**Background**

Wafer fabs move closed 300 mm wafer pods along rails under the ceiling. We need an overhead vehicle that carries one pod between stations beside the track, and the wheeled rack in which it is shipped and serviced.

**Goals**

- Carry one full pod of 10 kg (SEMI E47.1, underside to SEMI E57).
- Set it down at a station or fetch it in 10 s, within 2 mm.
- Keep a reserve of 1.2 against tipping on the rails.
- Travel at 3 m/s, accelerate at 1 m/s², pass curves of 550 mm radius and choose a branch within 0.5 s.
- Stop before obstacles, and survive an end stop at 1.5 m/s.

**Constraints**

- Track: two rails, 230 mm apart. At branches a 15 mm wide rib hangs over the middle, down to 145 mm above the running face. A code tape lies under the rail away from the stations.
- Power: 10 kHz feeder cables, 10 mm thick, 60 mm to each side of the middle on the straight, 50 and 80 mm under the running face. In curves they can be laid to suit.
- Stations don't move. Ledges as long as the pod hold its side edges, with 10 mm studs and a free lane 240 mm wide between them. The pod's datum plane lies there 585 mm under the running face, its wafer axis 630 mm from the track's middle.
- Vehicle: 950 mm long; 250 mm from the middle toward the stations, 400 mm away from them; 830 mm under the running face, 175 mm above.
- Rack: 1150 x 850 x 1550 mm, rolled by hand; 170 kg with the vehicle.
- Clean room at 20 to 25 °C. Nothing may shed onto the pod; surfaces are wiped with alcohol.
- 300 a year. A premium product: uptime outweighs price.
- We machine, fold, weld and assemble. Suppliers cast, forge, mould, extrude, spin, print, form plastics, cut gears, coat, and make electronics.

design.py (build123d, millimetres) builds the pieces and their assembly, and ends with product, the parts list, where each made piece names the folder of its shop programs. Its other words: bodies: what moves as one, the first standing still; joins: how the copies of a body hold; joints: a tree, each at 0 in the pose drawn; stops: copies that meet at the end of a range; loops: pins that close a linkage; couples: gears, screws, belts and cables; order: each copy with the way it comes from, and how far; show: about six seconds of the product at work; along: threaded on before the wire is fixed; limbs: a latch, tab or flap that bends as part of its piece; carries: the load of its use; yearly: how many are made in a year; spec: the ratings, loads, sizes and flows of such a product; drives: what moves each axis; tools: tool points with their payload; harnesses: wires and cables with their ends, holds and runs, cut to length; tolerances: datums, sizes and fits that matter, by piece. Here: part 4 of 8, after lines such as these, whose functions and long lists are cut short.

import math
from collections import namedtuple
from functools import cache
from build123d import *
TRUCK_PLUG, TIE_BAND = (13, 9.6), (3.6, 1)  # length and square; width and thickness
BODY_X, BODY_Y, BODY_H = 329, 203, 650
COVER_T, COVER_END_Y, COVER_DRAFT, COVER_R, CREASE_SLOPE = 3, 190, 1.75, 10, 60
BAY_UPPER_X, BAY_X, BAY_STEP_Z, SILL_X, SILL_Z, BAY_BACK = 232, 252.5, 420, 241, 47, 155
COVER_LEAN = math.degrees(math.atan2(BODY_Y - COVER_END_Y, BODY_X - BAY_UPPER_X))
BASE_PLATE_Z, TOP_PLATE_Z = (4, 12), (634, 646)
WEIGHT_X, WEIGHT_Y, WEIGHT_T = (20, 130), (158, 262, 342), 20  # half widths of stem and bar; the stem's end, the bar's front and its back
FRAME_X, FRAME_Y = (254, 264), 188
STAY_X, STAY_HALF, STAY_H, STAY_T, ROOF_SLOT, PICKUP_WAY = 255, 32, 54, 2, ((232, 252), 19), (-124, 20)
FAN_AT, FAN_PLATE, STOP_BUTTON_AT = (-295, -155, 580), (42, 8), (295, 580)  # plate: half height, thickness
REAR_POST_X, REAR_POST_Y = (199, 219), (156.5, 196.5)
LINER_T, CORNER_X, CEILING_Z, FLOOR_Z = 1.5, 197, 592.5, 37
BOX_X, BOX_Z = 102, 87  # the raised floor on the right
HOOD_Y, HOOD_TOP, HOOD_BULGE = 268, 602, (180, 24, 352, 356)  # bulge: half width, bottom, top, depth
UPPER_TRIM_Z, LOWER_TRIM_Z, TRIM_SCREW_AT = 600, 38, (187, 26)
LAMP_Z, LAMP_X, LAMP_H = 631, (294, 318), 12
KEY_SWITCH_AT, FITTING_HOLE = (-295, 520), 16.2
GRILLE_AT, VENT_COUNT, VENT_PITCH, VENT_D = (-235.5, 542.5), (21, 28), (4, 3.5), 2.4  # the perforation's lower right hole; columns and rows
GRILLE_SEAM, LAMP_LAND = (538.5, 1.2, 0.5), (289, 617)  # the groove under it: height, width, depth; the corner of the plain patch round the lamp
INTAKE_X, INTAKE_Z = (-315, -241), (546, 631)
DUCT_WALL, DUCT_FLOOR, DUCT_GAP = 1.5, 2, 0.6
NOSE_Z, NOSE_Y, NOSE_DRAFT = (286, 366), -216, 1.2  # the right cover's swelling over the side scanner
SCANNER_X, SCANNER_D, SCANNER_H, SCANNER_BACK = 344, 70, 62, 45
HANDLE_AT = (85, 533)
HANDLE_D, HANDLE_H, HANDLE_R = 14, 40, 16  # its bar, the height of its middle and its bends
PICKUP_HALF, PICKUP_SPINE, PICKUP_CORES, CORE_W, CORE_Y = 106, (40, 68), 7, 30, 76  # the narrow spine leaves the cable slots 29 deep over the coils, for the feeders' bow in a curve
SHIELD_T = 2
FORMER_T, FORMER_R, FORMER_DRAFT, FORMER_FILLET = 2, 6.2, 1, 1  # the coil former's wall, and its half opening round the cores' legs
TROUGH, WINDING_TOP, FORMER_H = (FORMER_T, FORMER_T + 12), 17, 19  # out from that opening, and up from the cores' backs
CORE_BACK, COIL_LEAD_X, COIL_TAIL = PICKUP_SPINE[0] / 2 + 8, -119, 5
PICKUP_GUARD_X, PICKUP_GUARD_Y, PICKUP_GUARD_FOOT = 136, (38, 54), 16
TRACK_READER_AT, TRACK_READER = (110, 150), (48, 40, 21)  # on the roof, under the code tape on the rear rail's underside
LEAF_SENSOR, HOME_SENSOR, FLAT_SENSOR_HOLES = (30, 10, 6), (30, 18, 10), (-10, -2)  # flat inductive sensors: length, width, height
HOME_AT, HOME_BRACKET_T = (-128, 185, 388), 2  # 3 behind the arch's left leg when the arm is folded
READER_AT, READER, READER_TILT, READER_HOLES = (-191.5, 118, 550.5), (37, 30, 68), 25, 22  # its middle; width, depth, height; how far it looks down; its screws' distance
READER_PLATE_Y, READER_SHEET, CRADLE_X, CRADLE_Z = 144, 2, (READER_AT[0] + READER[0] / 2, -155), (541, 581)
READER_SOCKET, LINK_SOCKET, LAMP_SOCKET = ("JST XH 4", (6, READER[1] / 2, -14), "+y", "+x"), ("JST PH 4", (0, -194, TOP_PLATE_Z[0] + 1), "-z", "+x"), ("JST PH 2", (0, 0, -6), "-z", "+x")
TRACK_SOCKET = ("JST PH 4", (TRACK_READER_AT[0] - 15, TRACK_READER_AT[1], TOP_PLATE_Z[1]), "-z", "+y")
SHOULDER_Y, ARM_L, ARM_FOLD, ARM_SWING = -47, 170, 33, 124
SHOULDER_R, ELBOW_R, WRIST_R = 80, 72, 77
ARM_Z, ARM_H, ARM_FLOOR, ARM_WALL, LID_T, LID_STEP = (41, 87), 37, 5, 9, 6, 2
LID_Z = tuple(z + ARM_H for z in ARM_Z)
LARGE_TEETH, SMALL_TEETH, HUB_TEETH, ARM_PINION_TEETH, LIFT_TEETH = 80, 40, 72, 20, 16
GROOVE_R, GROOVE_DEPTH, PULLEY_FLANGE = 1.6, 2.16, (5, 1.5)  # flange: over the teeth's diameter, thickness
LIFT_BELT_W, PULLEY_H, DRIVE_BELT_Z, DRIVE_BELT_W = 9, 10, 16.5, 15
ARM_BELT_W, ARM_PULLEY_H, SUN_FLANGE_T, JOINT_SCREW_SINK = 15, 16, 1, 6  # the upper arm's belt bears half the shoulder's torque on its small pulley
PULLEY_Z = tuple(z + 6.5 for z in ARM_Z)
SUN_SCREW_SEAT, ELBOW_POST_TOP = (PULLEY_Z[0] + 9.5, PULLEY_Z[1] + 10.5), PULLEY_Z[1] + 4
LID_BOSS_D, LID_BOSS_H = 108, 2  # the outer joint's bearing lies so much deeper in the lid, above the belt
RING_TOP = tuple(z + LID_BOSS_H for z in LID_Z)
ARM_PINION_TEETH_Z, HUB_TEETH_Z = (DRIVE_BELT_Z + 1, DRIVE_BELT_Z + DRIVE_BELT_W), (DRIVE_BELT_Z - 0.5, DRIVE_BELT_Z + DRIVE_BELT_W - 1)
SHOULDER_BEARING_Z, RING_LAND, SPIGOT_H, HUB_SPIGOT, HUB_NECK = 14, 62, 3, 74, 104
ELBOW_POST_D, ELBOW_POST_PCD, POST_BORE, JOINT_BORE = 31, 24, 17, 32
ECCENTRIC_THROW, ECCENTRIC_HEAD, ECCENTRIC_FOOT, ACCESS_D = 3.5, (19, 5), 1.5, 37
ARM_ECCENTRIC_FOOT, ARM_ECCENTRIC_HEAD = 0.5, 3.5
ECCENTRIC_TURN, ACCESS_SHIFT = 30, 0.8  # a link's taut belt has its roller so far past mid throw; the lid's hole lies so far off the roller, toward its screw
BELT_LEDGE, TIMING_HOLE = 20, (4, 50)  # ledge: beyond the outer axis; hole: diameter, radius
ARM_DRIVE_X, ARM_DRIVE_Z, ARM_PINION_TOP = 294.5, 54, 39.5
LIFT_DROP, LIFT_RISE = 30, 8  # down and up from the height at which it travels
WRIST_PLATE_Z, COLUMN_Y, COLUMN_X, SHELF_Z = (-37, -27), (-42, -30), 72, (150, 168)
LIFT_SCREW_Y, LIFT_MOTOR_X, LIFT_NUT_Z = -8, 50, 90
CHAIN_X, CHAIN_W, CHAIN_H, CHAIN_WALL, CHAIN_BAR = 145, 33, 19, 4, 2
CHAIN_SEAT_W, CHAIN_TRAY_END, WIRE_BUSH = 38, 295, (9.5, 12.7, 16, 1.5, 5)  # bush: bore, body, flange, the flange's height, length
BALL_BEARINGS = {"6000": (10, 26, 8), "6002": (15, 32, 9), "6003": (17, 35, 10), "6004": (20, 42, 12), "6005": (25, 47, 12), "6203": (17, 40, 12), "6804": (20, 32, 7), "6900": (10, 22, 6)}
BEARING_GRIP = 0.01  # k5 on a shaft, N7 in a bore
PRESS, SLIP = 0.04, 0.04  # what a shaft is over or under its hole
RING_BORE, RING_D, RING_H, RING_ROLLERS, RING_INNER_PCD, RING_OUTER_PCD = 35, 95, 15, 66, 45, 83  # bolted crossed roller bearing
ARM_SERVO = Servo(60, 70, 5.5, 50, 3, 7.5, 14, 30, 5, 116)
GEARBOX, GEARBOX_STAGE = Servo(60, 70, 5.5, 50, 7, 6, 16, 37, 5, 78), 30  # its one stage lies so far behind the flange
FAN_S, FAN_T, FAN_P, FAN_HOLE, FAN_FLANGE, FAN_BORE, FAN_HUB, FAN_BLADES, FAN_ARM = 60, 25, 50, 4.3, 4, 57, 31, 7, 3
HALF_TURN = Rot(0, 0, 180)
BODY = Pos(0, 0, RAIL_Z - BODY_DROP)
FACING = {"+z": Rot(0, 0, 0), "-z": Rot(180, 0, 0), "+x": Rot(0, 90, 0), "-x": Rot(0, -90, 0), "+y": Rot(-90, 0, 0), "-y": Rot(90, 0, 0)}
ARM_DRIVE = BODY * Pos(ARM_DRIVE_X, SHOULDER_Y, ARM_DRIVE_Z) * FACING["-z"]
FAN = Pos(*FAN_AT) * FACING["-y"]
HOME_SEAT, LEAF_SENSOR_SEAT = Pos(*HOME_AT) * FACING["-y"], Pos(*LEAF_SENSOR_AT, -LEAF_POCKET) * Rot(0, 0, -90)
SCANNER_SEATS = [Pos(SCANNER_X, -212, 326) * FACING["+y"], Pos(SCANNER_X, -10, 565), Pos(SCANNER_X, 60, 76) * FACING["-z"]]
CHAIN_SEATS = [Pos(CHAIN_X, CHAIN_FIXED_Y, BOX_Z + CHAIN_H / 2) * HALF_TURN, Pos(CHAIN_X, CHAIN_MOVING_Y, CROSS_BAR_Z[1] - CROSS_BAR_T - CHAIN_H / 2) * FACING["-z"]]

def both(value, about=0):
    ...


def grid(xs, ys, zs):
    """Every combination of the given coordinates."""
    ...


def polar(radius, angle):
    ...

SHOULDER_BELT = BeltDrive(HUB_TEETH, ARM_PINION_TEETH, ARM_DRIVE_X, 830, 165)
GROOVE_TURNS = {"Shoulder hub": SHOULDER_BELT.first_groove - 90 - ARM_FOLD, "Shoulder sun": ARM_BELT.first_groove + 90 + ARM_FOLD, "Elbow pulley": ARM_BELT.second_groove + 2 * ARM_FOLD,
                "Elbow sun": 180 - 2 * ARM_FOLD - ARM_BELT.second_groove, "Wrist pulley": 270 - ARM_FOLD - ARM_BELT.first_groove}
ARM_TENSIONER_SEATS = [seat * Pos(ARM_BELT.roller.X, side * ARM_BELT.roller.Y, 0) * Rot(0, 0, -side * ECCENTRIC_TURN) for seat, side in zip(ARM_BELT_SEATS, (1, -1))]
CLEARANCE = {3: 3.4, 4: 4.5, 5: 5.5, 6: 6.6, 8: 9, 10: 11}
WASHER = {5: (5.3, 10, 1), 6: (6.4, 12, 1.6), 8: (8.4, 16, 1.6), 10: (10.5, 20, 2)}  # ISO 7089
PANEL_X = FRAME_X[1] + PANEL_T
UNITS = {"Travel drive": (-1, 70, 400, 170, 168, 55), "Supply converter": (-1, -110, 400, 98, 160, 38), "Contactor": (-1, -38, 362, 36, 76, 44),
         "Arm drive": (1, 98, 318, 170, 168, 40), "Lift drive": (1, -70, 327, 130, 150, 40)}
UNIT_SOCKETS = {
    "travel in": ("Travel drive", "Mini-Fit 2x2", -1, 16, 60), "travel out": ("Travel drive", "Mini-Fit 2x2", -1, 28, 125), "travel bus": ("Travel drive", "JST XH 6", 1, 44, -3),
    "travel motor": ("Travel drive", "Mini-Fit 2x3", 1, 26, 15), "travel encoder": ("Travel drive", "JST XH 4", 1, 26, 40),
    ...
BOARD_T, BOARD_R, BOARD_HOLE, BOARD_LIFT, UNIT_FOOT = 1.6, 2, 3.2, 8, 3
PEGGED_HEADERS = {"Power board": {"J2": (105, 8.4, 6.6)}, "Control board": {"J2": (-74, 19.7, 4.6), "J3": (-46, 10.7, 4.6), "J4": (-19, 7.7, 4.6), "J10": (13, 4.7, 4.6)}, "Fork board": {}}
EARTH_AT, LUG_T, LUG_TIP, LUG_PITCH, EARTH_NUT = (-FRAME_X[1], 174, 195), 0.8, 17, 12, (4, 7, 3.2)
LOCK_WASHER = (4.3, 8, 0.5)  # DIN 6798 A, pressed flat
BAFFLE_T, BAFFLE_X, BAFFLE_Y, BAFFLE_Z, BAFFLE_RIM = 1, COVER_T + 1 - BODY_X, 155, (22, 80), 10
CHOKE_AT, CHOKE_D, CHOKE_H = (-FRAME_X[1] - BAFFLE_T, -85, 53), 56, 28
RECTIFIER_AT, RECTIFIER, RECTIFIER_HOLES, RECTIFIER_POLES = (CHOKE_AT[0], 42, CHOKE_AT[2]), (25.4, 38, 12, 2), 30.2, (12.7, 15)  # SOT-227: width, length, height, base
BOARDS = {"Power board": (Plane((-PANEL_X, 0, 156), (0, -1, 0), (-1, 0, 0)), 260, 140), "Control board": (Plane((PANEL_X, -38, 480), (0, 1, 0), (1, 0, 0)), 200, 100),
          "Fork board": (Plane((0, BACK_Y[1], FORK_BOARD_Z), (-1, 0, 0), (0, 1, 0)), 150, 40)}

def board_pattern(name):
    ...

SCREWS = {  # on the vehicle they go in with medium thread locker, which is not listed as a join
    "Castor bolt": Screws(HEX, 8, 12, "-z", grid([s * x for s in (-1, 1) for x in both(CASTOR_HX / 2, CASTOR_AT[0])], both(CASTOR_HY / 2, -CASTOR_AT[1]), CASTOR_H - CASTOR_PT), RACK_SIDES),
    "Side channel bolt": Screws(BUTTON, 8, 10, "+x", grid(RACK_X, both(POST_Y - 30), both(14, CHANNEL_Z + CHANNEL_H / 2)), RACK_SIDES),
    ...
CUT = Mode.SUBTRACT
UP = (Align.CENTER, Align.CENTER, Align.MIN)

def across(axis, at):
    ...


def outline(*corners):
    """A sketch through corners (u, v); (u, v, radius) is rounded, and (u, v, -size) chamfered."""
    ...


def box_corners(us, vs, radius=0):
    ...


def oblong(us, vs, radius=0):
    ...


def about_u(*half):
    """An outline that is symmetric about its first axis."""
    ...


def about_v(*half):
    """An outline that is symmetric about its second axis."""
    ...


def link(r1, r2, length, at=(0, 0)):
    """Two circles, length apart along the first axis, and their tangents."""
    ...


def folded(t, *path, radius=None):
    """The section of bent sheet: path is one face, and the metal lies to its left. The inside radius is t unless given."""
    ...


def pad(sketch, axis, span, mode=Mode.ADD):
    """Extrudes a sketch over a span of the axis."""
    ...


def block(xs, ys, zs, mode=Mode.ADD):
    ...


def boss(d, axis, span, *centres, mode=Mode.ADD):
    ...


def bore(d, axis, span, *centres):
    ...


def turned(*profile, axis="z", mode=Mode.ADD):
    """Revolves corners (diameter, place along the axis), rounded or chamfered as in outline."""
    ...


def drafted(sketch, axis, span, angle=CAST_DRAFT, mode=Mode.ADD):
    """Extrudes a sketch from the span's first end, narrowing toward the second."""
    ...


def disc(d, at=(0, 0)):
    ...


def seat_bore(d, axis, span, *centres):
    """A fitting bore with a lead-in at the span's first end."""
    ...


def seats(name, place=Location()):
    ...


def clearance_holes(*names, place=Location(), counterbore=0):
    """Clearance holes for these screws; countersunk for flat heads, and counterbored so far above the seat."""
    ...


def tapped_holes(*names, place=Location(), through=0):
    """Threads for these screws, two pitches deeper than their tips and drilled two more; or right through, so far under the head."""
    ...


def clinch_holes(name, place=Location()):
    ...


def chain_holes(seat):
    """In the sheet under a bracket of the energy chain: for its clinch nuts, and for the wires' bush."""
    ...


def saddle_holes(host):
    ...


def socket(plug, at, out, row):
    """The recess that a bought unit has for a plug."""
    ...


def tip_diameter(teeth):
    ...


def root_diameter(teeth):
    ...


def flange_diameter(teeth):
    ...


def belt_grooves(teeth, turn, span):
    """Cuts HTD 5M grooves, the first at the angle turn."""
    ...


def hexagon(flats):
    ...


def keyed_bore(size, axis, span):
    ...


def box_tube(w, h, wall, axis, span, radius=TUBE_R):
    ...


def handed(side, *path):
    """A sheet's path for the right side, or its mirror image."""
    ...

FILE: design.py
def make_bay_liner(side):
    with BuildPart() as liner:
        path = handed(side, (BAY_UPPER_X, CEILING_Z + 6), (BAY_UPPER_X, BAY_STEP_Z), (BAY_X, BAY_STEP_Z), (BAY_X, FLOOR_Z - LINER_T))
        pad(folded(LINER_T, *path), "y", (-FRAME_Y - 4, BAY_BACK))
        block((side * BAY_UPPER_X, side * (BAY_UPPER_X + LINER_T)), (COVER_T + 1 - BODY_Y, 0), (BAY_STEP_Z + 10, CEILING_Z + 6))
        if side > 0:  # a tongue closes the cover's swelling
            front, tip, (low, high) = COVER_T + 3.5 - BODY_Y, NOSE_Y + COVER_T, NOSE_Z
            edge = [(front, SILL_Z + 2), (front, low + 1), (tip, low + 5, 4), (tip, high - 5, 4), (front, high - 1), (front, BAY_STEP_Z - 5)]
            pad(outline((0, edge[0][1]), *edge, (0, edge[-1][1])), "x", (BAY_X, BAY_X + LINER_T))
        clearance_holes("Right liner screw" if side > 0 else "Left liner screw")
    return liner.part


def make_corner_liner(side):
    with BuildPart() as liner:
        pad(folded(LINER_T, *handed(side, (CORNER_X - 1, REAR_POST_Y[1]), (CORNER_X - 1, BAY_BACK), (BAY_X, BAY_BACK))), "z", (FLOOR_Z - LINER_T, CEILING_Z))
        clearance_holes("Corner liner screw", "Home bracket screw")
    return liner.part


def make_floor(rear):
    """The floor parts at the shoulder, so that its halves close round the hub."""
    left, right = 0.5 - BAY_X, BOX_X - 0.5
    with BuildPart() as floor:
        if rear:
            sketch = outline((left, SHOULDER_Y + 0.25), (right, SHOULDER_Y + 0.25), (right, REAR_POST_Y[1]), (2 - CORNER_X, REAR_POST_Y[1]), (2 - CORNER_X, BAY_BACK - 0.5, 1), (left, BAY_BACK - 0.5))
        else:
            sketch = oblong((left, right), (-FRAME_Y, SHOULDER_Y - 0.25))
        pad(sketch, "z", (FLOOR_Z - LINER_T, FLOOR_Z))
        bore(108, "z", (0, FLOOR_Z), (0, SHOULDER_Y))
        if rear:
            pad(oblong(both(WEIGHT_X[0] + 1), (WEIGHT_Y[0] - 1, HOOD_Y), 3), "z", (0, FLOOR_Z), CUT)  # round the counterweight's stem
        clearance_holes("Floor screw")
    return floor.part


def make_floor_box(rear):
    with BuildPart() as box:
        section = folded(LINER_T, (BAY_X - 0.5, BOX_Z), (BOX_X, BOX_Z), (BOX_X, FLOOR_Z - LINER_T))
        if rear:
            pad(section, "y", (SHOULDER_Y + 0.25, BAY_BACK - 0.5))
            pad(oblong(both(CHAIN_SEAT_W / 2, CHAIN_X), (0, CHAIN_TRAY_END), 5), "z", (BOX_Z - LINER_T, BOX_Z))  # carries the energy chain on into the hood
        else:
            pad(section, "y", (4 - FRAME_Y, SHOULDER_Y - 0.25))
            pad(folded(LINER_T, (10 - FRAME_Y, BOX_Z), (-FRAME_Y, BOX_Z), (-FRAME_Y, FLOOR_Z - LINER_T)), "x", (BOX_X + 4, BAY_X - 0.5))
            chain_holes(CHAIN_SEATS[0])
        clearance_holes("Box screw")
    return box.part


def make_ceiling():
    with BuildPart() as ceiling:
        pad(about_v((BAY_UPPER_X - 0.5, -FRAME_Y), (BAY_UPPER_X - 0.5, BAY_BACK), (CORNER_X - 2, BAY_BACK, 1), (CORNER_X - 2, REAR_POST_Y[1])), "z", (CEILING_Z, CEILING_Z + LINER_T))
        pad(oblong((-CORNER_X - 20, -160), (BAY_BACK + 8, HOOD_Y), 4), "z", (CEILING_Z, CEILING_Z + LINER_T), CUT)  # way for the reader's and the home sensor's wires
        clearance_holes("Ceiling screw", "Reader bracket screw")
    return ceiling.part


def make_ceiling_pad():
    with BuildPart() as cushion:
        pad(oblong(both(75), (-150, -30), 4), "z", (-3, 0))
    return cushion.part


def make_reader_bracket():
    y, t = READER_PLATE_Y, READER_SHEET
    plate, neck = (y - t, y), CEILING_Z - 4 * t
    with BuildPart() as bracket:
        pad(folded(t, (y, neck - 6), (y, CEILING_Z), (118, CEILING_Z)), "x", (-210, -133))
        pad(outline((-210, neck), (-210, 560, 3), (CRADLE_X[0], 560, 2), (CRADLE_X[0], 539), (-141, 539, 2), (-141, 553), (-143, 556), (-133, neck - 6), (-133, neck)), "y", plate)
        pad(Pos(-150.5, 557) * Rot(0, 0, 76) * link(2.2, 2.2, 15), "y", plate, CUT)  # for a cable tie
        tapped_holes("Reader bracket screw", "Cradle screw")
    return bracket.part


def make_reader_cradle():
    """The reader turns on its lower screw, and its upper one clamps it in the slot."""
    y, t = READER_PLATE_Y - READER_SHEET, READER_SHEET
    cheek, swing = (CRADLE_X[0], CRADLE_X[0] + t), 6
    with BuildPart() as cradle:
        pad(folded(t, (CRADLE_X[1], y), (CRADLE_X[0], y), (CRADLE_X[0], READER_AT[1] - 20)), "z", CRADLE_Z)
        bore(CLEARANCE[3], "x", cheek, READER_AT[1:])
        pad(Pos(*READER_AT[1:]) * Rot(0, 0, READER_TILT) * link(CLEARANCE[3] / 2, CLEARANCE[3] / 2, swing, (-swing / 2, READER_HOLES)), "x", cheek, CUT)
        clearance_holes("Cradle screw")
    return cradle.part


def make_code_reader():
    """Looks down and out of the bay, at the label of the station that the fork is to serve."""
    x, y, z = (size / 2 for size in READER)
    with BuildPart() as reader:
        pad(outline((-y, -z, -6), (y, -z, 2), (y, z, 2), (-y, z, 2)), "x", both(x))
        pad(oblong(both(x - 4), (9 - z, -4), 2), "y", (-y, 1 - y), CUT)  # window
        boss(7, "y", (-y - 1, -y), (-9, z - 8))  # test button
        bore(3, "y", (-y, 0.5 - y), *[(u, z - 8) for u in (1, 7, 13)])  # pilot lamps
        socket(*READER_SOCKET)
        tapped_holes("Reader screw")
    return reader.part


def make_track_reader():
    """Looks straight up at the code tape under the rear rail, 75 away."""
    (x, y), (length, width, height), foot = TRACK_READER_AT, TRACK_READER, TOP_PLATE_Z[1]
    with BuildPart() as reader:
        pad(oblong(both(length / 2, x), both(width / 2, y), 3), "z", (foot, foot + height))
        block(both(16, x), both(6, y), both(1, foot + height), CUT)  # window
        socket(*TRACK_SOCKET)
        clearance_holes("Track reader screw", counterbore=4)
    return reader.part


def make_home_bracket():
    (x, y, z), t = HOME_AT, HOME_BRACKET_T
    web = 1.5 + t - CORNER_X
    with BuildPart() as bracket:
        pad(folded(t, (2 - REAR_POST_X[1], BAY_BACK - t), (web, BAY_BACK - t), (web, y), (x + HOME_SENSOR[0] / 2, y)), "z", both(15, z))
        clearance_holes("Home bracket screw")
        tapped_holes("Home sensor screw", place=HOME_SEAT)
    return bracket.part


def make_flat_sensor(size, screw):
    """It senses metal over its end at +x; the lead leaves at the other."""
    length, width, height = size
    with BuildPart() as sensor:
        pad(oblong(both(length / 2), both(width / 2), 1), "z", (0, height))
        clearance_holes(screw, counterbore=4)
    return sensor.part


# ---- Covers and trims
def cover_front(x):
    """How far an end cover's front stands from the middle at x."""
    return BODY_Y - (BODY_Y - COVER_END_Y) * (abs(x) - BAY_UPPER_X) / (BODY_X - BAY_UPPER_X)


def on_cover(x, z):
    """A place on an end cover's front, with its z pointing out."""
    return Pos(x, -cover_front(x), z) * Rot(0, 0, math.copysign(COVER_LEAN, x)) * FACING["-y"]


def cover_fittings():
    """The key switch's and the stop button's places on the left cover."""
    return on_cover(*KEY_SWITCH_AT), HALF_TURN * on_cover(*STOP_BUTTON_AT)


def cover_nose(inset, rim):
    (low, high), end, sections = NOSE_Z, BODY_X - 8 - inset, []
    for x in (rim, end):
        less = inset + (x - SCANNER_X + SCANNER_BACK) * math.tan(math.radians(NOSE_DRAFT))
        sections.append(across("x", x) * outline((-170, low - 8 + less, 6), (NOSE_Y + less, low + less, 7 - inset), (NOSE_Y + less, high - less, 7 - inset), (-170, high + 8 - less, 6)))
    with BuildPart() as nose:
        loft(sections, ruled=True)
        fillet(nose.edges().group_by(Axis.X)[-1], 5 - inset)
    return nose.part


def cover_form(side, inset, skirt=0):
    """The outside of an end cover, or with inset its inside; skirt: how far it runs on beyond the rim."""
    rim, end = BAY_UPPER_X - skirt, BODY_X - inset
    low = inset - skirt * COVER_DRAFT / (end - BAY_UPPER_X)
    with BuildPart() as form:
        pad(about_u(*[(side * x, cover_front(x) - inset) for x in (rim, end)]), "z", (0, BODY_H))
        pad(outline((side * rim, low), (side * end, COVER_DRAFT + inset), (side * end, BODY_H - COVER_DRAFT - inset), (side * rim, BODY_H - low)), "y", both(BODY_Y), Mode.INTERSECT)
        fillet([e for e in form.edges() if abs(e.center().X) > rim + 1], COVER_R - inset)
        if side > 0:
            add(cover_nose(inset, rim))
        else:  # the lower front lies back behind an arched crease
            floor = Plane((0, -212.5 + inset, 0), x_dir=(1, -0.064, 0), z_dir=(-0.064, -1, 0))
            spreads = {h: inset * math.tan(math.radians(CREASE_SLOPE / 2)) + h / math.tan(math.radians(CREASE_SLOPE)) for h in (0, 10)}
            loft([floor.offset(h) * outline((-rim + 5, -20), (-rim + 5, BAY_STEP_Z + 1 + more), (-310 - more, BAY_STEP_Z + 1 + more, 52 + more), (-310 - more, -20)) for h, more in spreads.items()], ruled=True, mode=CUT)
    return form.part


def intake(more):
    """The corners of the fan duct's mouth behind the perforation, or of an outline so much larger."""
    left, step, right = INTAKE_X[0] - more, 8 - LAMP_X[0] - more, INTAKE_X[1] + more
    low, shoulder, high = INTAKE_Z[0] - more, LAMP_Z - 15 + more, INTAKE_Z[1] + more
    return [(*corner, 4) for corner in ((left, low), (right, low), (right, high), (step, high), (step, shoulder), (left, shoulder))]


def cover_openings(side):
    """What is routed out of an end cover: the outline's corners, the side from which it is cut, and the span, from outside."""
    front, lamp = (-BODY_Y, -180), side * sum(LAMP_X) / 2
    openings = [(handed(side, (BAY_UPPER_X - 5, -5), (SILL_X, -5), (SILL_X, SILL_Z), (BAY_X, SILL_Z, 4), (BAY_X, BAY_STEP_Z, 4), (BAY_UPPER_X - 5, BAY_STEP_Z)), "-y", (NOSE_Y - 3, -170)),
                (box_corners((side * (BAY_UPPER_X - 5), side * (STAY_X + 2)), both(STAY_HALF + 2), 3), "+z", (BODY_H, TOP_PLATE_Z[0] - 1)),
                (box_corners(both((LAMP_X[1] - LAMP_X[0]) / 2 - 0.5, lamp), both(LAMP_H / 2 - 1, LAMP_Z), LAMP_H / 2 - 1), "-y", front)]
    openings += [(box_corners(both(18, side * 293), both(2.5, 14 * k + 120 * (side > 0)), 2.5), "-z", (0, 2 * COVER_T)) for k in (range(-4, 5) if side > 0 else range(-8, 9))]  # the cooling air leaves underneath
    if side > 0:
        middles = [(seat * Pos(0, 0, SCANNER_H / 2)).position for seat in SCANNER_SEATS[1:]]
        lower = [(NOSE_Y - 4, NOSE_Z[0] - 6), (NOSE_Y + 6, NOSE_Z[0] - 6), (NOSE_Y + 6, NOSE_Z[0] + 4), (-148, NOSE_Z[0] + 4, 3)]
        return openings + [(lower + [(y, sum(NOSE_Z) - z, *r) for y, z, *r in reversed(lower)], "+x", (BODY_X, SCANNER_X - SCANNER_BACK - 1)),
                           *[(box_corners(both(SCANNER_D / 2 + 2, p.Y), both(SCANNER_H / 2 + 1, p.Z), 2), "+x", (BODY_X, BODY_X - 5)) for p in middles]]
    return openings


def vent_holes():
    """The mouths of the left cover's perforation: staggered rows from edge to edge."""
    mouths = [on_cover(*GRILLE_AT) * Pos(-VENT_PITCH[0] * (i + k % 2 / 2), VENT_PITCH[1] * k) for k in range(VENT_COUNT[1]) for i in range(VENT_COUNT[0])]
    return [mouth for mouth in mouths if mouth.position.X > -LAMP_LAND[0] or mouth.position.Z < LAMP_LAND[1]]


def make_end_cover(side):
    with BuildPart() as cover:
        add(cover_form(side, 0))
        add(cover_form(side, COVER_T), mode=CUT)
        for points, face, span in cover_openings(side):
            pad(outline(*points), face[1], span, CUT)
        if side > 0:
            clearance_holes("Nose screw", place=SCANNER_SEATS[0])
            bore(WASHER[6][1] + 1, "y", (NOSE_Y - 1, NOSE_Y), *[(seat.position.X, seat.position.Z) for seat in seats("Nose screw", SCANNER_SEATS[0])])
        else:
            with Locations(*cover_fittings()):
                Cylinder(FITTING_HOLE / 2, 10, mode=CUT)
            with Locations(*vent_holes()):
                Cylinder(VENT_D / 2, 3 * COVER_T, mode=CUT)
            with Locations(on_cover(GRILLE_AT[0], GRILLE_SEAM[0])):
                Box(BODY_X, GRILLE_SEAM[1], 2 * GRILLE_SEAM[2], mode=CUT)
        clearance_holes("Cover top screw", "Cover bottom screw")
    return cover.part


def hood_form(inset):
    half, low, high, depth = HOOD_BULGE
    flange, wall = REAR_POST_Y[1], CORNER_X + 2
    with BuildPart() as form:
        loft([across("y", flange) * oblong(both(wall - inset), (12 + inset, HOOD_TOP - inset), 12 - inset),
              across("y", HOOD_Y - inset) * oblong(both(wall - 7 - inset), (16 + inset, HOOD_TOP - 4 - inset), 12 - inset)], ruled=True)
        fillet(form.edges().group_by(Axis.Y)[-1], 7 - inset)
        loft([across("y", HOOD_Y - inset) * oblong(both(half - inset), (low + inset, high - inset), 45 - inset),
              across("y", depth - inset) * oblong(both(half - 5 - inset), (low + 5 + inset, high - 5 - inset), 40 - inset)], ruled=True)
        fillet(form.edges().group_by(Axis.Y)[-1], 12 - inset)
    return form.part


def make_rear_hood():
    with BuildPart() as hood:
        pad(oblong(both(BAY_UPPER_X - 1), (BASE_PLATE_Z[0], TOP_PLATE_Z[1])), "y", (REAR_POST_Y[1], REAR_POST_Y[1] + COVER_T))
        add(hood_form(0))
        add(hood_form(COVER_T), mode=CUT)
        clearance_holes("Hood screw", "Handle screw")
    return hood.part


def make_hood_handle():
    x, z = HANDLE_AT
    with BuildPart() as handle:
        with BuildLine() as bow:
            FilletPolyline((-x, HOOD_Y, z), (-x, HOOD_Y + HANDLE_H, z), (x, HOOD_Y + HANDLE_H, z), (x, HOOD_Y, z), radius=HANDLE_R)
        sweep(across("y", HOOD_Y) * disc(HANDLE_D, (-x, z)), bow.line)
        tapped_holes("Handle screw")
    return handle.part


@cache
def make_key_switch(bezel, depth):
    """Its bezel lies on z = 0."""
    with BuildPart() as switch:
        turned((0, -depth), (16, -depth), (16, 0), (bezel, 0), (bezel - 2, 3), (13, 3), (13, 2), (0, 2))
        block(both(1), both(4), (-6, 3), CUT)
    return switch.part


@cache
def make_corner_lamp():
    with BuildPart() as lamp:
        half = (LAMP_X[1] - LAMP_X[0]) / 2
        pad(oblong(both(half), both(LAMP_H / 2), LAMP_H / 2), "z", (0, 1))
        pad(oblong(both(half - 1.1), both(LAMP_H / 2 - 1.1), LAMP_H / 2 - 1.1), "z", (LAMP_SOCKET[1][2], 0))
        socket(*LAMP_SOCKET)
    return lamp.part


def make_upper_trim():
    top = TOP_PLATE_Z[1] + LINER_T
    with BuildPart() as trim:
        pad(folded(LINER_T, (-166, top), (-BODY_Y, top), (-BODY_Y, UPPER_TRIM_Z + 8), (-FRAME_Y - 2, UPPER_TRIM_Z - 4), radius=4), "x", both(BAY_UPPER_X - 0.5))
        block(both(29), (-BODY_Y, -FRAME_Y), (TOP_PLATE_Z[0], top), CUT)
        clearance_holes("Upper trim screw", "Station link screw")
    return trim.part


def make_station_link():  # SEMI E84 optical link
    seat = TOP_PLATE_Z[1] + LINER_T
    with BuildPart() as unit:
        pad(outline((-168, seat), (-168, seat + 12), (-BODY_Y - 2, seat + 12, 2), (-BODY_Y - 2, TOP_PLATE_Z[0] + 1, 2), (-FRAME_Y - 1, TOP_PLATE_Z[0] + 1), (-FRAME_Y - 1, seat)), "x", both(28))
        pad(oblong(both(23), both(8, seat - 1), 3), "y", (-BODY_Y - 2, -BODY_Y - 1), CUT)  # window
        bore(5, "y", (-BODY_Y - 2, -BODY_Y), (-6, seat), (6, seat))
        clearance_holes("Station link screw", counterbore=6)
        socket(*LINK_SOCKET)
    return unit.part


def make_lower_trim():
    with BuildPart() as trim:
        pad(folded(LINER_T, (-FRAME_Y - 0.5, LOWER_TRIM_Z), (-BODY_Y, LOWER_TRIM_Z), (-BODY_Y, 1), (-FRAME_Y + 8, 1)), "x", both(BAY_UPPER_X))
        clearance_holes("Lower trim screw")
    return trim.part


@cache
def make_trim_block():
    with BuildPart() as stay:
        block(both(16), (LINER_T - BODY_Y, -172), (BASE_PLATE_Z[1], 34))
        tapped_holes("Trim block screw", "Lower trim screw", place=Pos(-TRIM_SCREW_AT[0], 0, 0))
    return stay.part


@cache
def make_trim_cup():
    with BuildPart() as cup:
        turned((5.5, 0), (21, 0), (20, 3, 1), (16, 3), (14, 1), (5.5, 1))
    return cup.part


# ---- Obstacle scanners: the beam turns about z, and +x points ahead
@cache
def make_scanner_base():
    with BuildPart() as base:
        pad(about_u((-SCANNER_BACK, SCANNER_D / 2, 2), (SCANNER_D / 2, SCANNER_D / 2, SCANNER_D / 2)), "z", (0, 18))
        fillet(base.edges().group_by(Axis.Z)[0], 1.5)
        block((-SCANNER_BACK, -SCANNER_D / 2 - 1), both(SCANNER_D / 2 - 2), (18, SCANNER_H - 4))
        block((-26, -24), both(SCANNER_D / 2), (0, 1), CUT)
        bore(5, "z", (0, 3), (-13, -26), (-13, 26), (20, -19), (20, 19))
        tapped_holes("Scanner screw")
    return base.part


@cache
def make_scanner_hood():
    with BuildPart() as hood:
        turned((0, 18), (64, 18), (64, 46), (60, SCANNER_H, 3), (0, SCANNER_H))
    return hood.part


@cache
def make_scanner_guard():
    with BuildPart() as ring:
        turned((64, 30), (SCANNER_D + 1, 30, 3), (SCANNER_D + 1, 42, 3), (64, 42))
    return ring.part


@cache
def make_scanner_mount():
    with BuildPart() as mount:
        span = (FRAME_X[1] - SCANNER_X, -SCANNER_BACK)
        block(span, both(25), (-1, 55))
        pad(oblong(both(18), (14, 37), 6), "x", span, CUT)
        clearance_holes("Scanner screw")
        tapped_holes("Nose screw")
    return mount.part


# ---- Power pickup: E cores open to each side, toward the track's cables
def make_pickup_spine():
    with BuildPart() as spine:
        box_tube(*PICKUP_SPINE, 6, "x", both(PICKUP_HALF), 1)
        tapped_holes("Spine screw", "Shield screw", place=Pos(0, 0, -TOP_PLATE_Z[1] - PICKUP_SPINE[1] / 2))
    return spine.part


@cache
def make_pickup_core():
    back = PICKUP_SPINE[0] / 2
    with BuildPart() as core:
        pad(about_u((back, 30), (CORE_Y, 30), (CORE_Y, 23), (CORE_BACK, 23, 1), (CORE_BACK, 6, 0.5), (CORE_Y, 6)), "x", both(CORE_W / 2 - 0.25))
    return core.part


def coil_outline(outward):
    """Round the cores' middle legs, so far out from the former's opening."""
    radius = FORMER_R + outward
    return oblong(both(PICKUP_CORES * CORE_W / 2 + radius), both(radius), radius)


def coil_ring(outward, heights, draft=0, radius=0):
    """Its span out from the former's opening, and up from the cores' backs, toward which it narrows and is rounded."""
    span = [CORE_BACK + h for h in reversed(heights)]
    with BuildPart() as ring:
        drafted(coil_outline(outward[1]), "y", span, draft)
        drafted(coil_outline(outward[0]), "y", span, -draft, CUT)
        if radius:
            fillet(ring.edges().group_by(Axis.Y)[0], radius)
    return ring.part


@cache
def make_coil_former():
    """A trough that keeps the winding off the ferrite on three sides."""
    with BuildPart() as former:
        add(coil_ring((0, TROUGH[1] + FORMER_T), (0, FORMER_H), FORMER_DRAFT, FORMER_FILLET + FORMER_T))
        add(coil_ring(TROUGH, (FORMER_T, FORMER_H), FORMER_DRAFT, FORMER_FILLET), mode=CUT)
        pad(oblong(both(2.5, COIL_LEAD_X), both(5, 0), 2.5), "y", (0, CORE_Y), CUT)  # the leads' way
    return former.part


@cache
def make_pickup_coil():
    with BuildPart() as coil:
        add(coil_ring((TROUGH[0] + 0.35, TROUGH[1] - 0.35), (FORMER_T, WINDING_TOP), radius=FORMER_FILLET))
        boss(4, "y", (CORE_BACK - COIL_TAIL, CORE_BACK + FORMER_T), *[(COIL_LEAD_X, z) for z in both(2.5)])  # its sleeved ends, through the former's floor
    return coil.part


@cache
def make_coil_potting():
    """Closes the former over the winding."""
    with BuildPart() as potting:
        add(coil_ring(TROUGH, (WINDING_TOP, FORMER_H), FORMER_DRAFT))
    return potting.part


def make_pickup_shield():
    with BuildPart() as shield:
        edge = CORE_Y + 6
        pad(folded(SHIELD_T, (edge, -11), (edge, SHIELD_T), (-edge, SHIELD_T), (-edge, -11)), "x", both(PICKUP_HALF + 8))
        clearance_holes("Shield screw", place=Pos(0, 0, -TOP_PLATE_Z[1] - PICKUP_SPINE[1]))
    return shield.part


@cache
def make_pickup_guard():
    """Covers the coils' ends and leads; the track's cables pass to each side of it."""
    x, (narrow, wide), foot = PICKUP_GUARD_X, PICKUP_GUARD_Y, TOP_PLATE_Z[1]
    top, reach, relief = foot + PICKUP_SPINE[1], (PICKUP_HALF + 1, PICKUP_GUARD_X + PICKUP_GUARD_FOOT), 4 * LINER_T
    with BuildPart() as guard:
        pad(folded(LINER_T, (reach[0], top - LINER_T), (x, top - LINER_T), (x, foot), (reach[1], foot)), "y", both(wide))
        block(reach, both(narrow - 2 * relief), (foot, foot + relief), CUT)
        for side in (-1, 1):
            block(reach, (side * narrow, side * wide), (foot + 2 * relief, top), CUT)
        bore(CLEARANCE[3], "z", (top - LINER_T, top), *[(PICKUP_HALF + 12, y) for y in both(narrow - 7)])  # for cable ties
        clearance_holes("Pickup guard screw")
    return guard.part

# ---- Electrics behind the end covers
def make_equipment_panel(side):
    hand, board = ("Right", "Control") if side > 0 else ("Left", "Power")
    with BuildPart() as panel:
        pad(oblong((-140, 184), (228, 548), 4) if side > 0 else oblong((-178, 160), (82, 515), 4), "x", (side * FRAME_X[1], side * PANEL_X))
        clearance_holes(f"{hand} panel screw")
        if side > 0:  # room for the arm motor
            pad(oblong(both(12, SHOULDER_Y), (0, ARM_DRIVE_Z + GEARBOX.length + ARM_SERVO.length + 2), 3), "x", (FRAME_X[1], PANEL_X), CUT)
        clinch_holes(f"{hand} unit screw")
        tapped_holes(f"{board} board standoff")
    return panel.part


def make_electrical_unit(name):
    """Its foot lies on x = 0."""
    side, middle, _, width, height, depth = UNITS[name]
    with BuildPart() as unit:
        block((0, UNIT_FOOT), both(width / 2), both(height / 2))
        block((0, depth), both(width / 2), both(height / 2 - 10))
        with Locations(*grid(depth, [width * (k - 4) / 12 for k in range(9)], 0)):
            Box(4, 3, height / 2, mode=CUT)
        bore(4.5, "x", (0, UNIT_FOOT), (0, height / 2 - 5), (0, 5 - height / 2))
        for owner, plug, end, x, y in UNIT_SOCKETS.values():
            if owner == name:
                socket(plug, (x, side * (y - middle), end * (height / 2 - 10)), "+z" if end > 0 else "-z", "+y")
    return unit.part


def make_board(name):
    width, height = BOARDS[name][1:]
    with BuildPart() as board:
        pad(oblong(both(width / 2), both(height / 2), BOARD_R), "z", (0, BOARD_T))
        bore(BOARD_HOLE, "z", (0, BOARD_T), *board_pattern(name))
        for x, apart, inset in PEGGED_HEADERS[name].values():
            bore(3, "z", (0, BOARD_T), *[(u, height / 2 - inset) for u in both(apart / 2, x)])
    return board.part


def make_fire_baffle():
    """A tray between the power board and the cover's slots: it catches what a failed part drops, and the air passes round its ends."""
    frame, (floor, top), relief = -FRAME_X[1], BAFFLE_Z, 3 * BAFFLE_T
    rim = floor + BAFFLE_RIM
    with BuildPart() as baffle:
        pad(folded(BAFFLE_T, (BAFFLE_X, rim), (BAFFLE_X, floor), (frame, floor), (frame, top)), "y", both(BAFFLE_Y - relief))
        pad(folded(BAFFLE_T, (-BAFFLE_Y, rim), (-BAFFLE_Y, floor), (BAFFLE_Y, floor), (BAFFLE_Y, rim)), "x", (BAFFLE_X + relief, frame - relief))
        clearance_holes("Baffle screw", "Choke screw")
    return baffle.part


def make_link_choke():
    """A potted toroid; its leads leave toward +y."""
    with BuildPart() as choke:
        turned((CLEARANCE[5], 0), (CHOKE_D, 0), (CHOKE_D, CHOKE_H, 3), (CLEARANCE[5], CHOKE_H))
        block(both(8), (CHOKE_D / 4, CHOKE_D / 2 + 2), both(5, CHOKE_H / 2))
    return choke.part


def make_rectifier():
    """Its insulated base gives the bridge's 10 W to the end frame."""
    width, length, height, base = RECTIFIER
    with BuildPart() as module:
        pad(oblong(both(width / 2), both(length / 2), 3), "z", (0, height))
        for side in (-1, 1):
            pad(oblong(both(4.1), (side * (RECTIFIER_HOLES / 2 - 4.1), side * length), 4), "z", (base, height), CUT)
        bore(CLEARANCE[4], "z", (0, base), *[(0, y) for y in both(RECTIFIER_HOLES / 2)])
        tapped_holes("Rectifier terminal screw")
    return module.part


def make_earth_lug():
    """Two 6.3 tabs to DIN 46244."""
    with BuildPart() as lug:
        pad(oblong((-5, 8), both(LUG_PITCH / 2 + 4.5), 1), "z", (0, LUG_T))
        for y in both(LUG_PITCH / 2):
            pad(oblong((0, LUG_TIP), both(6.3 / 2, y), -0.8), "z", (0, LUG_T))
        bore(LOCK_WASHER[0], "z", (0, LUG_T))
    return lug.part


def make_fan_plate():
    """In the fan's frame; its edge is screwed to the end frame."""
    half, t = FAN_PLATE
    with BuildPart() as plate:
        pad(about_u((-FAN_S / 2, half, 5), (-FRAME_X[1] - FAN_AT[0], half)), "z", (-t, 0))
        bore(FAN_BORE - 3, "z", (-t, 0))
        tapped_holes("Fan screw", through=DUCT_FLOOR + FAN_T + t)
        tapped_holes("Fan plate screw", place=FAN.inverse())
    return plate.part


def make_fan_duct():
    """Its rim follows the cover's inside, so that the fan draws only through the perforation."""
    face, axis = FAN_AT[1] - FAN_T, (FAN_AT[0], FAN_AT[2])
    frame, edge = -FRAME_X[1] - DUCT_GAP, -FRAME_Y - DUCT_GAP
    with BuildPart() as duct:
        pad(outline(*intake(DUCT_WALL)), "y", (-BODY_Y, face))
        block(both(FAN_S / 2, axis[0]), (-BODY_Y, face), both(FAN_S / 2 + DUCT_WALL, axis[1]))
        pad(outline(*intake(0)), "y", (-BODY_Y, face - DUCT_FLOOR), CUT)
        block(both(FAN_S / 2, axis[0]), (-BODY_Y, face - DUCT_FLOOR), both(FAN_S / 2, axis[1]), CUT)
        step = outline(*intake(DUCT_WALL)) & oblong((frame - DUCT_WALL, 0), (0, BODY_H))  # round the end frame's edge
        pad(step.face(), "y", (edge - DUCT_WALL, face))
        block((frame, 0), (edge, face), (0, BODY_H), CUT)
        add(cover_form(-1, COVER_T + DUCT_GAP), mode=Mode.INTERSECT)
        bore(FAN_BORE, "y", (face - DUCT_FLOOR, face), axis)
        clearance_holes("Fan screw", place=FAN)
    return duct.part


def make_fan_frame():
    holes = [p[:2] for p in SCREWS["Fan screw"].points]
    with BuildPart() as frame:
        for z in (0, FAN_T - FAN_FLANGE):
            pad(oblong(both(FAN_S / 2), both(FAN_S / 2), 4), "z", (z, z + FAN_FLANGE))
        boss(FAN_S - 0.4, "z", (0, FAN_T))
        boss(7, "z", (0, FAN_T), *holes)
        bore(FAN_BORE, "z", (0, FAN_T))
        bore(FAN_HOLE, "z", (0, FAN_T), *holes)
        boss(FAN_HUB, "z", (0, FAN_ARM))
        with PolarLocations((FAN_BORE + FAN_HUB) / 4, 3, start_angle=-90):
            Box((FAN_BORE - FAN_HUB) / 2 + 1, 4, FAN_ARM, align=UP)
    return frame.part


def make_fan_rotor():
    span, tip = (FAN_ARM + 0.4, FAN_T - 0.5), FAN_BORE / 2 - 0.8
    with BuildPart() as rotor:
        with Locations((0, 0, sum(span) / 2)), PolarLocations((tip + FAN_HUB / 2) / 2 - 1, FAN_BLADES):
            Box(tip - FAN_HUB / 2 + 4, 19, 1, rotation=(55, 0, 0))
        boss(2 * tip, "z", span, mode=Mode.INTERSECT)
        turned((0, span[0]), (FAN_HUB, span[0]), (FAN_HUB, span[1], 1.2), (0, span[1]))
    return rotor.part


def make_stop_button_body():
    with BuildPart() as body:
        turned((0, -28), (15, -28), (15, -10), (16, -10), (16, 0), (20, 0), (20, 5, -0.5), (12.2, 5), (12.2, -4), (0, -4))
    return body.part


def make_stop_button_head():
    with BuildPart() as head:
        turned((0, 0), (12, 0), (12, 13), (30, 13, 1), (30, 27, 7), (0, 27))
    return head.part


@cache
def make_tie_mount(size, screwed=False):
    length, width, height = size
    with BuildPart() as mount:
        pad(oblong(both(length / 2), both(width / 2), 1.5), "z", (0, height))
        block(both(2.2), both(width), (height - 2.4, height - 1), CUT)
        if screwed:
            clearance_holes("Saddle screw", counterbore=height)
    return mount.part


@cache
def make_truck_plug():
    """One half of an inline pair; the two meet at x = 0."""
    length, square = TRUCK_PLUG
    with BuildPart() as plug:
        pad(oblong(both(square / 2), both(square / 2), 0.5), "x", (0, length))
        bore(3, "x", (length - 1, length), *[p[:2] for p in grid(both(2.1), both(2.1), 0)])
    return plug.part


@cache
def make_plug_tie(width, height):
    """Drawn tight round a plug and a bar of the cheek."""
    band, t = TIE_BAND
    with BuildPart() as tie:
        pad(oblong(both(width / 2 + t), both(height / 2 + t), t), "x", both(band / 2))
        block(both(3), (width / 2 - 5, width / 2), (height / 2, height / 2 + 4))
        block(both(band), both(width / 2), both(height / 2), CUT)
    return tie.part


# ---- Transfer arm. A fixed sun pulley at the shoulder turns the elbow twice as far the other way; a second one keeps the fork straight.
def make_arm_drive_bracket():
    with BuildPart() as bracket:
        span = (ARM_DRIVE_Z - 12, ARM_DRIVE_Z)
        pad(Pos(0, SHOULDER_Y) * about_u((FRAME_X[1], 60), (284, 60, 5), (325, 34, 5)), "z", span)
        seat_bore(GEARBOX.spigot, "z", span[::-1], (ARM_DRIVE_X, SHOULDER_Y))
        tapped_holes("Drive bracket screw")
        tapped_holes("Gearbox screw", place=BODY.inverse() * ARM_DRIVE, through=20)
    return bracket.part


def make_arm_pinion():
    """Its flange guides the belt from below, the shoulder hub's from above."""
    low, teeth = DRIVE_BELT_Z - 0.5, ARM_PINION_TEETH_Z
    foot, tip, root, flange = low - PULLEY_FLANGE[1], tip_diameter(ARM_PINION_TEETH), root_diameter(ARM_PINION_TEETH), flange_diameter(ARM_PINION_TEETH)
    with BuildPart() as pinion:
        turned((0, foot), (flange, foot, -0.3), (flange, low), (root, low), (root, teeth[0]), (tip, teeth[0]), (tip, teeth[1]), (25, teeth[1]), (25, ARM_PINION_TOP, -0.3), (0, ARM_PINION_TOP))
        belt_grooves(ARM_PINION_TEETH, SHOULDER_BELT.second_groove, teeth)
        keyed_bore(GEARBOX, "z", (ARM_PINION_TOP, foot))
        tapped_holes("Arm pinion set screw")
    return pinion.part


def make_shoulder_hub():
    seat, teeth, high = SHOULDER_BEARING_Z + RING_H, HUB_TEETH_Z, DRIVE_BELT_Z + DRIVE_BELT_W + 0.5
    tip, root, flange, top = tip_diameter(HUB_TEETH), root_diameter(HUB_TEETH), flange_diameter(HUB_TEETH), ARM_Z[0]
    with BuildPart() as hub:
        turned((RING_D, teeth[0], -0.5), (tip, teeth[0]), (tip, teeth[1]), (root, teeth[1]), (root, high), (flange, high), (flange, high + 2.5, -0.3), (HUB_NECK, high + 2.5), (HUB_NECK, top, -0.3),
               (HUB_SPIGOT - SLIP, top), (HUB_SPIGOT - SLIP, top + SPIGOT_H, -0.5), (RING_ROLLERS + 2, top + SPIGOT_H, -0.3), (RING_ROLLERS + 2, seat), (RING_D, seat))
        belt_grooves(HUB_TEETH, GROOVE_TURNS["Shoulder hub"], teeth)
        tapped_holes("Shoulder ring screw", through=23)
        tapped_holes("Upper arm screw", through=17)
    return hub.part


def ring_screw_holes():
    with PolarLocations(RING_INNER_PCD / 2, 8):
        Hole(CLEARANCE[4] / 2)


def make_shoulder_shim():
    """Sits in the base plate's recess, centres the bearing and lifts its outer ring clear."""
    low, top = BASE_PLATE_Z[1] - 1, SHOULDER_BEARING_Z
    with BuildPart() as shim:
        turned((28, low, 2), (RING_LAND - SLIP, low, -0.3), (RING_LAND - SLIP, top, -0.3), (RING_BORE - SLIP, top), (RING_BORE - SLIP, top + SPIGOT_H, -0.5), (28, top + SPIGOT_H, -0.5))
        ring_screw_holes()
    return shim.part


@cache
def make_joint_spacer():
    height = ARM_Z[1] - RING_TOP[0]
    half = [(JOINT_BORE, -SPIGOT_H, -0.3), (RING_BORE - SLIP, -SPIGOT_H, -0.5), (RING_BORE - SLIP, 0), (RING_LAND, 0, -0.3)]
    with BuildPart() as spacer:
        turned(*half, *[(d, height - z, *edge) for d, z, *edge in reversed(half)])
        ring_screw_holes()
    return spacer.part


def sun_rim(teeth, low, height=ARM_PULLEY_H, lip=SUN_FLANGE_T):
    """The outline of a fixed pulley: a flange under its teeth."""
    tip, flange = tip_diameter(teeth), flange_diameter(teeth)
    return [(flange, low - lip, -0.3), (flange, low), (tip, low), (tip, low + height)]


def make_shoulder_sun():
    seat, low, top = SHOULDER_BEARING_Z + RING_H, PULLEY_Z[0], PULLEY_Z[0] + ARM_PULLEY_H
    with BuildPart() as sun:
        turned((28, seat - SPIGOT_H, -0.5), (RING_BORE - SLIP, seat - SPIGOT_H, -0.5), (RING_BORE - SLIP, seat), (RING_LAND, seat, -0.3), (RING_LAND, low - SUN_FLANGE_T, 2),
               *sun_rim(LARGE_TEETH, low), (28, top, 3))
        belt_grooves(LARGE_TEETH, GROOVE_TURNS["Shoulder sun"], (low, top))
        clearance_holes("Shoulder sun screw", counterbore=7)
    return sun.part


def arm_tub(inner_r, outer_r, k):
    """A hollow link, with a boss for its tensioner."""
    z, floor, roller = ARM_Z[k], ARM_Z[k] + ARM_FLOOR, ARM_TENSIONER_SEATS[k] * Pos(-ECCENTRIC_THROW, 0, 0)
    pad(link(inner_r, outer_r, ARM_L), "z", (z, z + ARM_H))
    room = link(inner_r - ARM_WALL, outer_r - ARM_WALL, ARM_L)
    well = (room & oblong((-inner_r, ARM_L + BELT_LEDGE), both(ARM_L))).face()
    pad(room, "z", (PULLEY_Z[k] - 1, z + ARM_H), CUT)  # the belt's free end lies on this ledge while the lid's pulley comes down into it
    pad(well.fillet_2d(10, well.vertices().group_by(Axis.X)[-1]), "z", (floor, PULLEY_Z[k]), CUT)
    boss(24, "z", (floor, PULLEY_Z[k] - ARM_ECCENTRIC_FOOT), (roller.position.X, roller.position.Y))
    tapped_holes("Arm tensioner screw", place=ARM_TENSIONER_SEATS[k])


def make_upper_arm():
    floor = ARM_Z[0] + ARM_FLOOR
    with BuildPart() as arm:
        arm_tub(SHOULDER_R, ELBOW_R, 0)
        seat_bore(HUB_SPIGOT, "z", (ARM_Z[0], floor))
        bore(ELBOW_POST_D, "z", (floor - 1, floor), (ARM_L, 0))
        clearance_holes("Upper arm screw")
        clearance_holes("Elbow post screw", place=Pos(ARM_L, 0, 0))
        tapped_holes("Upper lid screw", place=Pos(0, 0, LID_Z[0]))
    return arm.part


def make_forearm():
    with BuildPart() as arm:
        arm_tub(ELBOW_R, WRIST_R, 1)
        seat_bore(RING_BORE, "z", (ARM_Z[1], ARM_Z[1] + ARM_FLOOR))
        clearance_holes("Forearm screw")
        tapped_holes("Forearm lid screw", place=Pos(0, 0, LID_Z[1]))
    return arm.part


def make_arm_lid(k):
    """Its step lies in the link, and centres the outer joint's bearing."""
    inner_r, outer_r = (SHOULDER_R, ELBOW_R, WRIST_R)[k:k + 2]
    step, top, access = ARM_WALL + 0.1, LID_T + LID_BOSS_H, (ARM_TENSIONER_SEATS[k] * Pos(-ACCESS_SHIFT, 0, 0)).position
    with BuildPart() as lid:
        pad(link(inner_r, outer_r, ARM_L), "z", (0, LID_T))
        pad(link(inner_r - step, outer_r - step, ARM_L), "z", (-LID_STEP, 0))
        boss(LID_BOSS_D, "z", (LID_T, top), (ARM_L, 0))
        seat_bore(RING_D, "z", (-LID_STEP, LID_BOSS_H), (ARM_L, 0))
        bore(90, "z", (-LID_STEP, 2))  # headroom over the sun pulley
        bore(RING_ROLLERS + 2, "z", (0, top), (ARM_L, 0))
        seat_bore(ACCESS_D, "z", (LID_T, -LID_STEP), (access.X, access.Y))  # the tensioner goes in here once the lid is on
        x, y = polar(TIMING_HOLE[1], (-2 * ARM_FOLD, ARM_FOLD - 90)[k])
        bore(TIMING_HOLE[0], "z", (top - 4, top), (ARM_L + x, y))  # a gauge pins the bearing's inner ring to this hole, in the folded pose, before the lid goes on
        clearance_holes(("Upper lid screw", "Forearm lid screw")[k])
        tapped_holes("Joint ring screw")
    return lid.part


@cache
def make_eccentric(screw, foot=ECCENTRIC_FOOT):
    """Turned by its hexagon, it swings the tension roller into the belt; its screw then clamps it."""
    d, top, flats = BALL_BEARINGS["6003"][0] + BEARING_GRIP, SCREWS[screw].points[0][2], ECCENTRIC_HEAD[0]
    shoulder = top // PULLEY_H * PULLEY_H
    with BuildPart() as eccentric:
        turned((0, -foot), (d, -foot, -0.5), (d, shoulder), (flats + 2, shoulder), (flats + 2, top, -0.5), (0, top))
        pad(hexagon(flats), "z", (-foot, top), Mode.INTERSECT)
        clearance_holes(screw)
    return eccentric.part


@cache
def make_sealing_cap():
    with BuildPart() as cap:
        turned((0, 0), (ACCESS_D, 0), (ACCESS_D, -7, -0.5), (ACCESS_D - 4, -7), (ACCESS_D - 4, -2), (0, -2))
    return cap.part


def make_elbow_post():
    foot, top, d = ARM_Z[0] + ARM_FLOOR - 1, ELBOW_POST_TOP, ELBOW_POST_D - SLIP
    with BuildPart() as post:
        turned((POST_BORE, foot, -0.3), (d, foot, -0.3), (d, top, -0.5), (POST_BORE, top, -0.3))
        tapped_holes("Elbow post screw", "Elbow sun screw")
    return post.part


def make_joint_pulley(teeth, groove):
    """Hangs from the bearing's inner ring, with a flange over its teeth."""
    tip, flange, seat = tip_diameter(teeth), flange_diameter(teeth), ARM_PULLEY_H + PULLEY_FLANGE[1]
    with BuildPart() as pulley:
        turned((JOINT_BORE, 0, 1.5), (tip, 0, -1), (tip, ARM_PULLEY_H), (flange, ARM_PULLEY_H), (flange, seat - 0.5), (RING_LAND, seat - 0.5), (RING_LAND, seat),
               (RING_BORE - SLIP, seat), (RING_BORE - SLIP, seat + SPIGOT_H, -0.5), (JOINT_BORE, seat + SPIGOT_H, -0.3))
        belt_grooves(teeth, groove, (0, ARM_PULLEY_H))
        clearance_holes("Joint pulley screw", counterbore=JOINT_SCREW_SINK)
    return pulley.part


def make_elbow_pulley():
    return make_joint_pulley(SMALL_TEETH, GROOVE_TURNS["Elbow pulley"])


def make_wrist_pulley():
    return make_joint_pulley(LARGE_TEETH, GROOVE_TURNS["Wrist pulley"])


def make_elbow_sun():
    low, top = PULLEY_Z[1], PULLEY_Z[1] + ARM_PULLEY_H
    with BuildPart() as sun:
        turned((POST_BORE - 2, ELBOW_POST_TOP, -0.5), (ELBOW_POST_D, ELBOW_POST_TOP), (ELBOW_POST_D, low - SUN_FLANGE_T, -0.3), *sun_rim(SMALL_TEETH, low), (POST_BORE - 2, top, 1))
        belt_grooves(SMALL_TEETH, GROOVE_TURNS["Elbow sun"], (low, top))
        clearance_holes("Elbow sun screw", counterbore=6)
    return sun.part


# ---- Lift, on the wrist
def make_wrist_plate():
    with BuildPart() as plate:
        pad(oblong(both(COLUMN_X), (COLUMN_Y[0] - 4, 39), 3), "z", WRIST_PLATE_Z)
        seat_bore(RING_BORE, "z", WRIST_PLATE_Z)
        clearance_holes("Wrist plate screw", "Column screw")
        tapped_holes("Lift cover screw")
        saddle_holes("Wrist plate")
    return plate.part


def make_lift_column():
    with BuildPart() as column:
        block(both(COLUMN_X), COLUMN_Y, (WRIST_PLATE_Z[1], SHELF_Z[0]))
        pad(oblong(both(28), (LIFT_NUT_Z - LIFT_DROP, LIFT_NUT_Z + 16 + LIFT_RISE), 5), "y", COLUMN_Y, CUT)  # its ends stop the nut bracket
        tapped_holes("Column screw", "Shelf screw", "Lift rail screw")
    return column.part
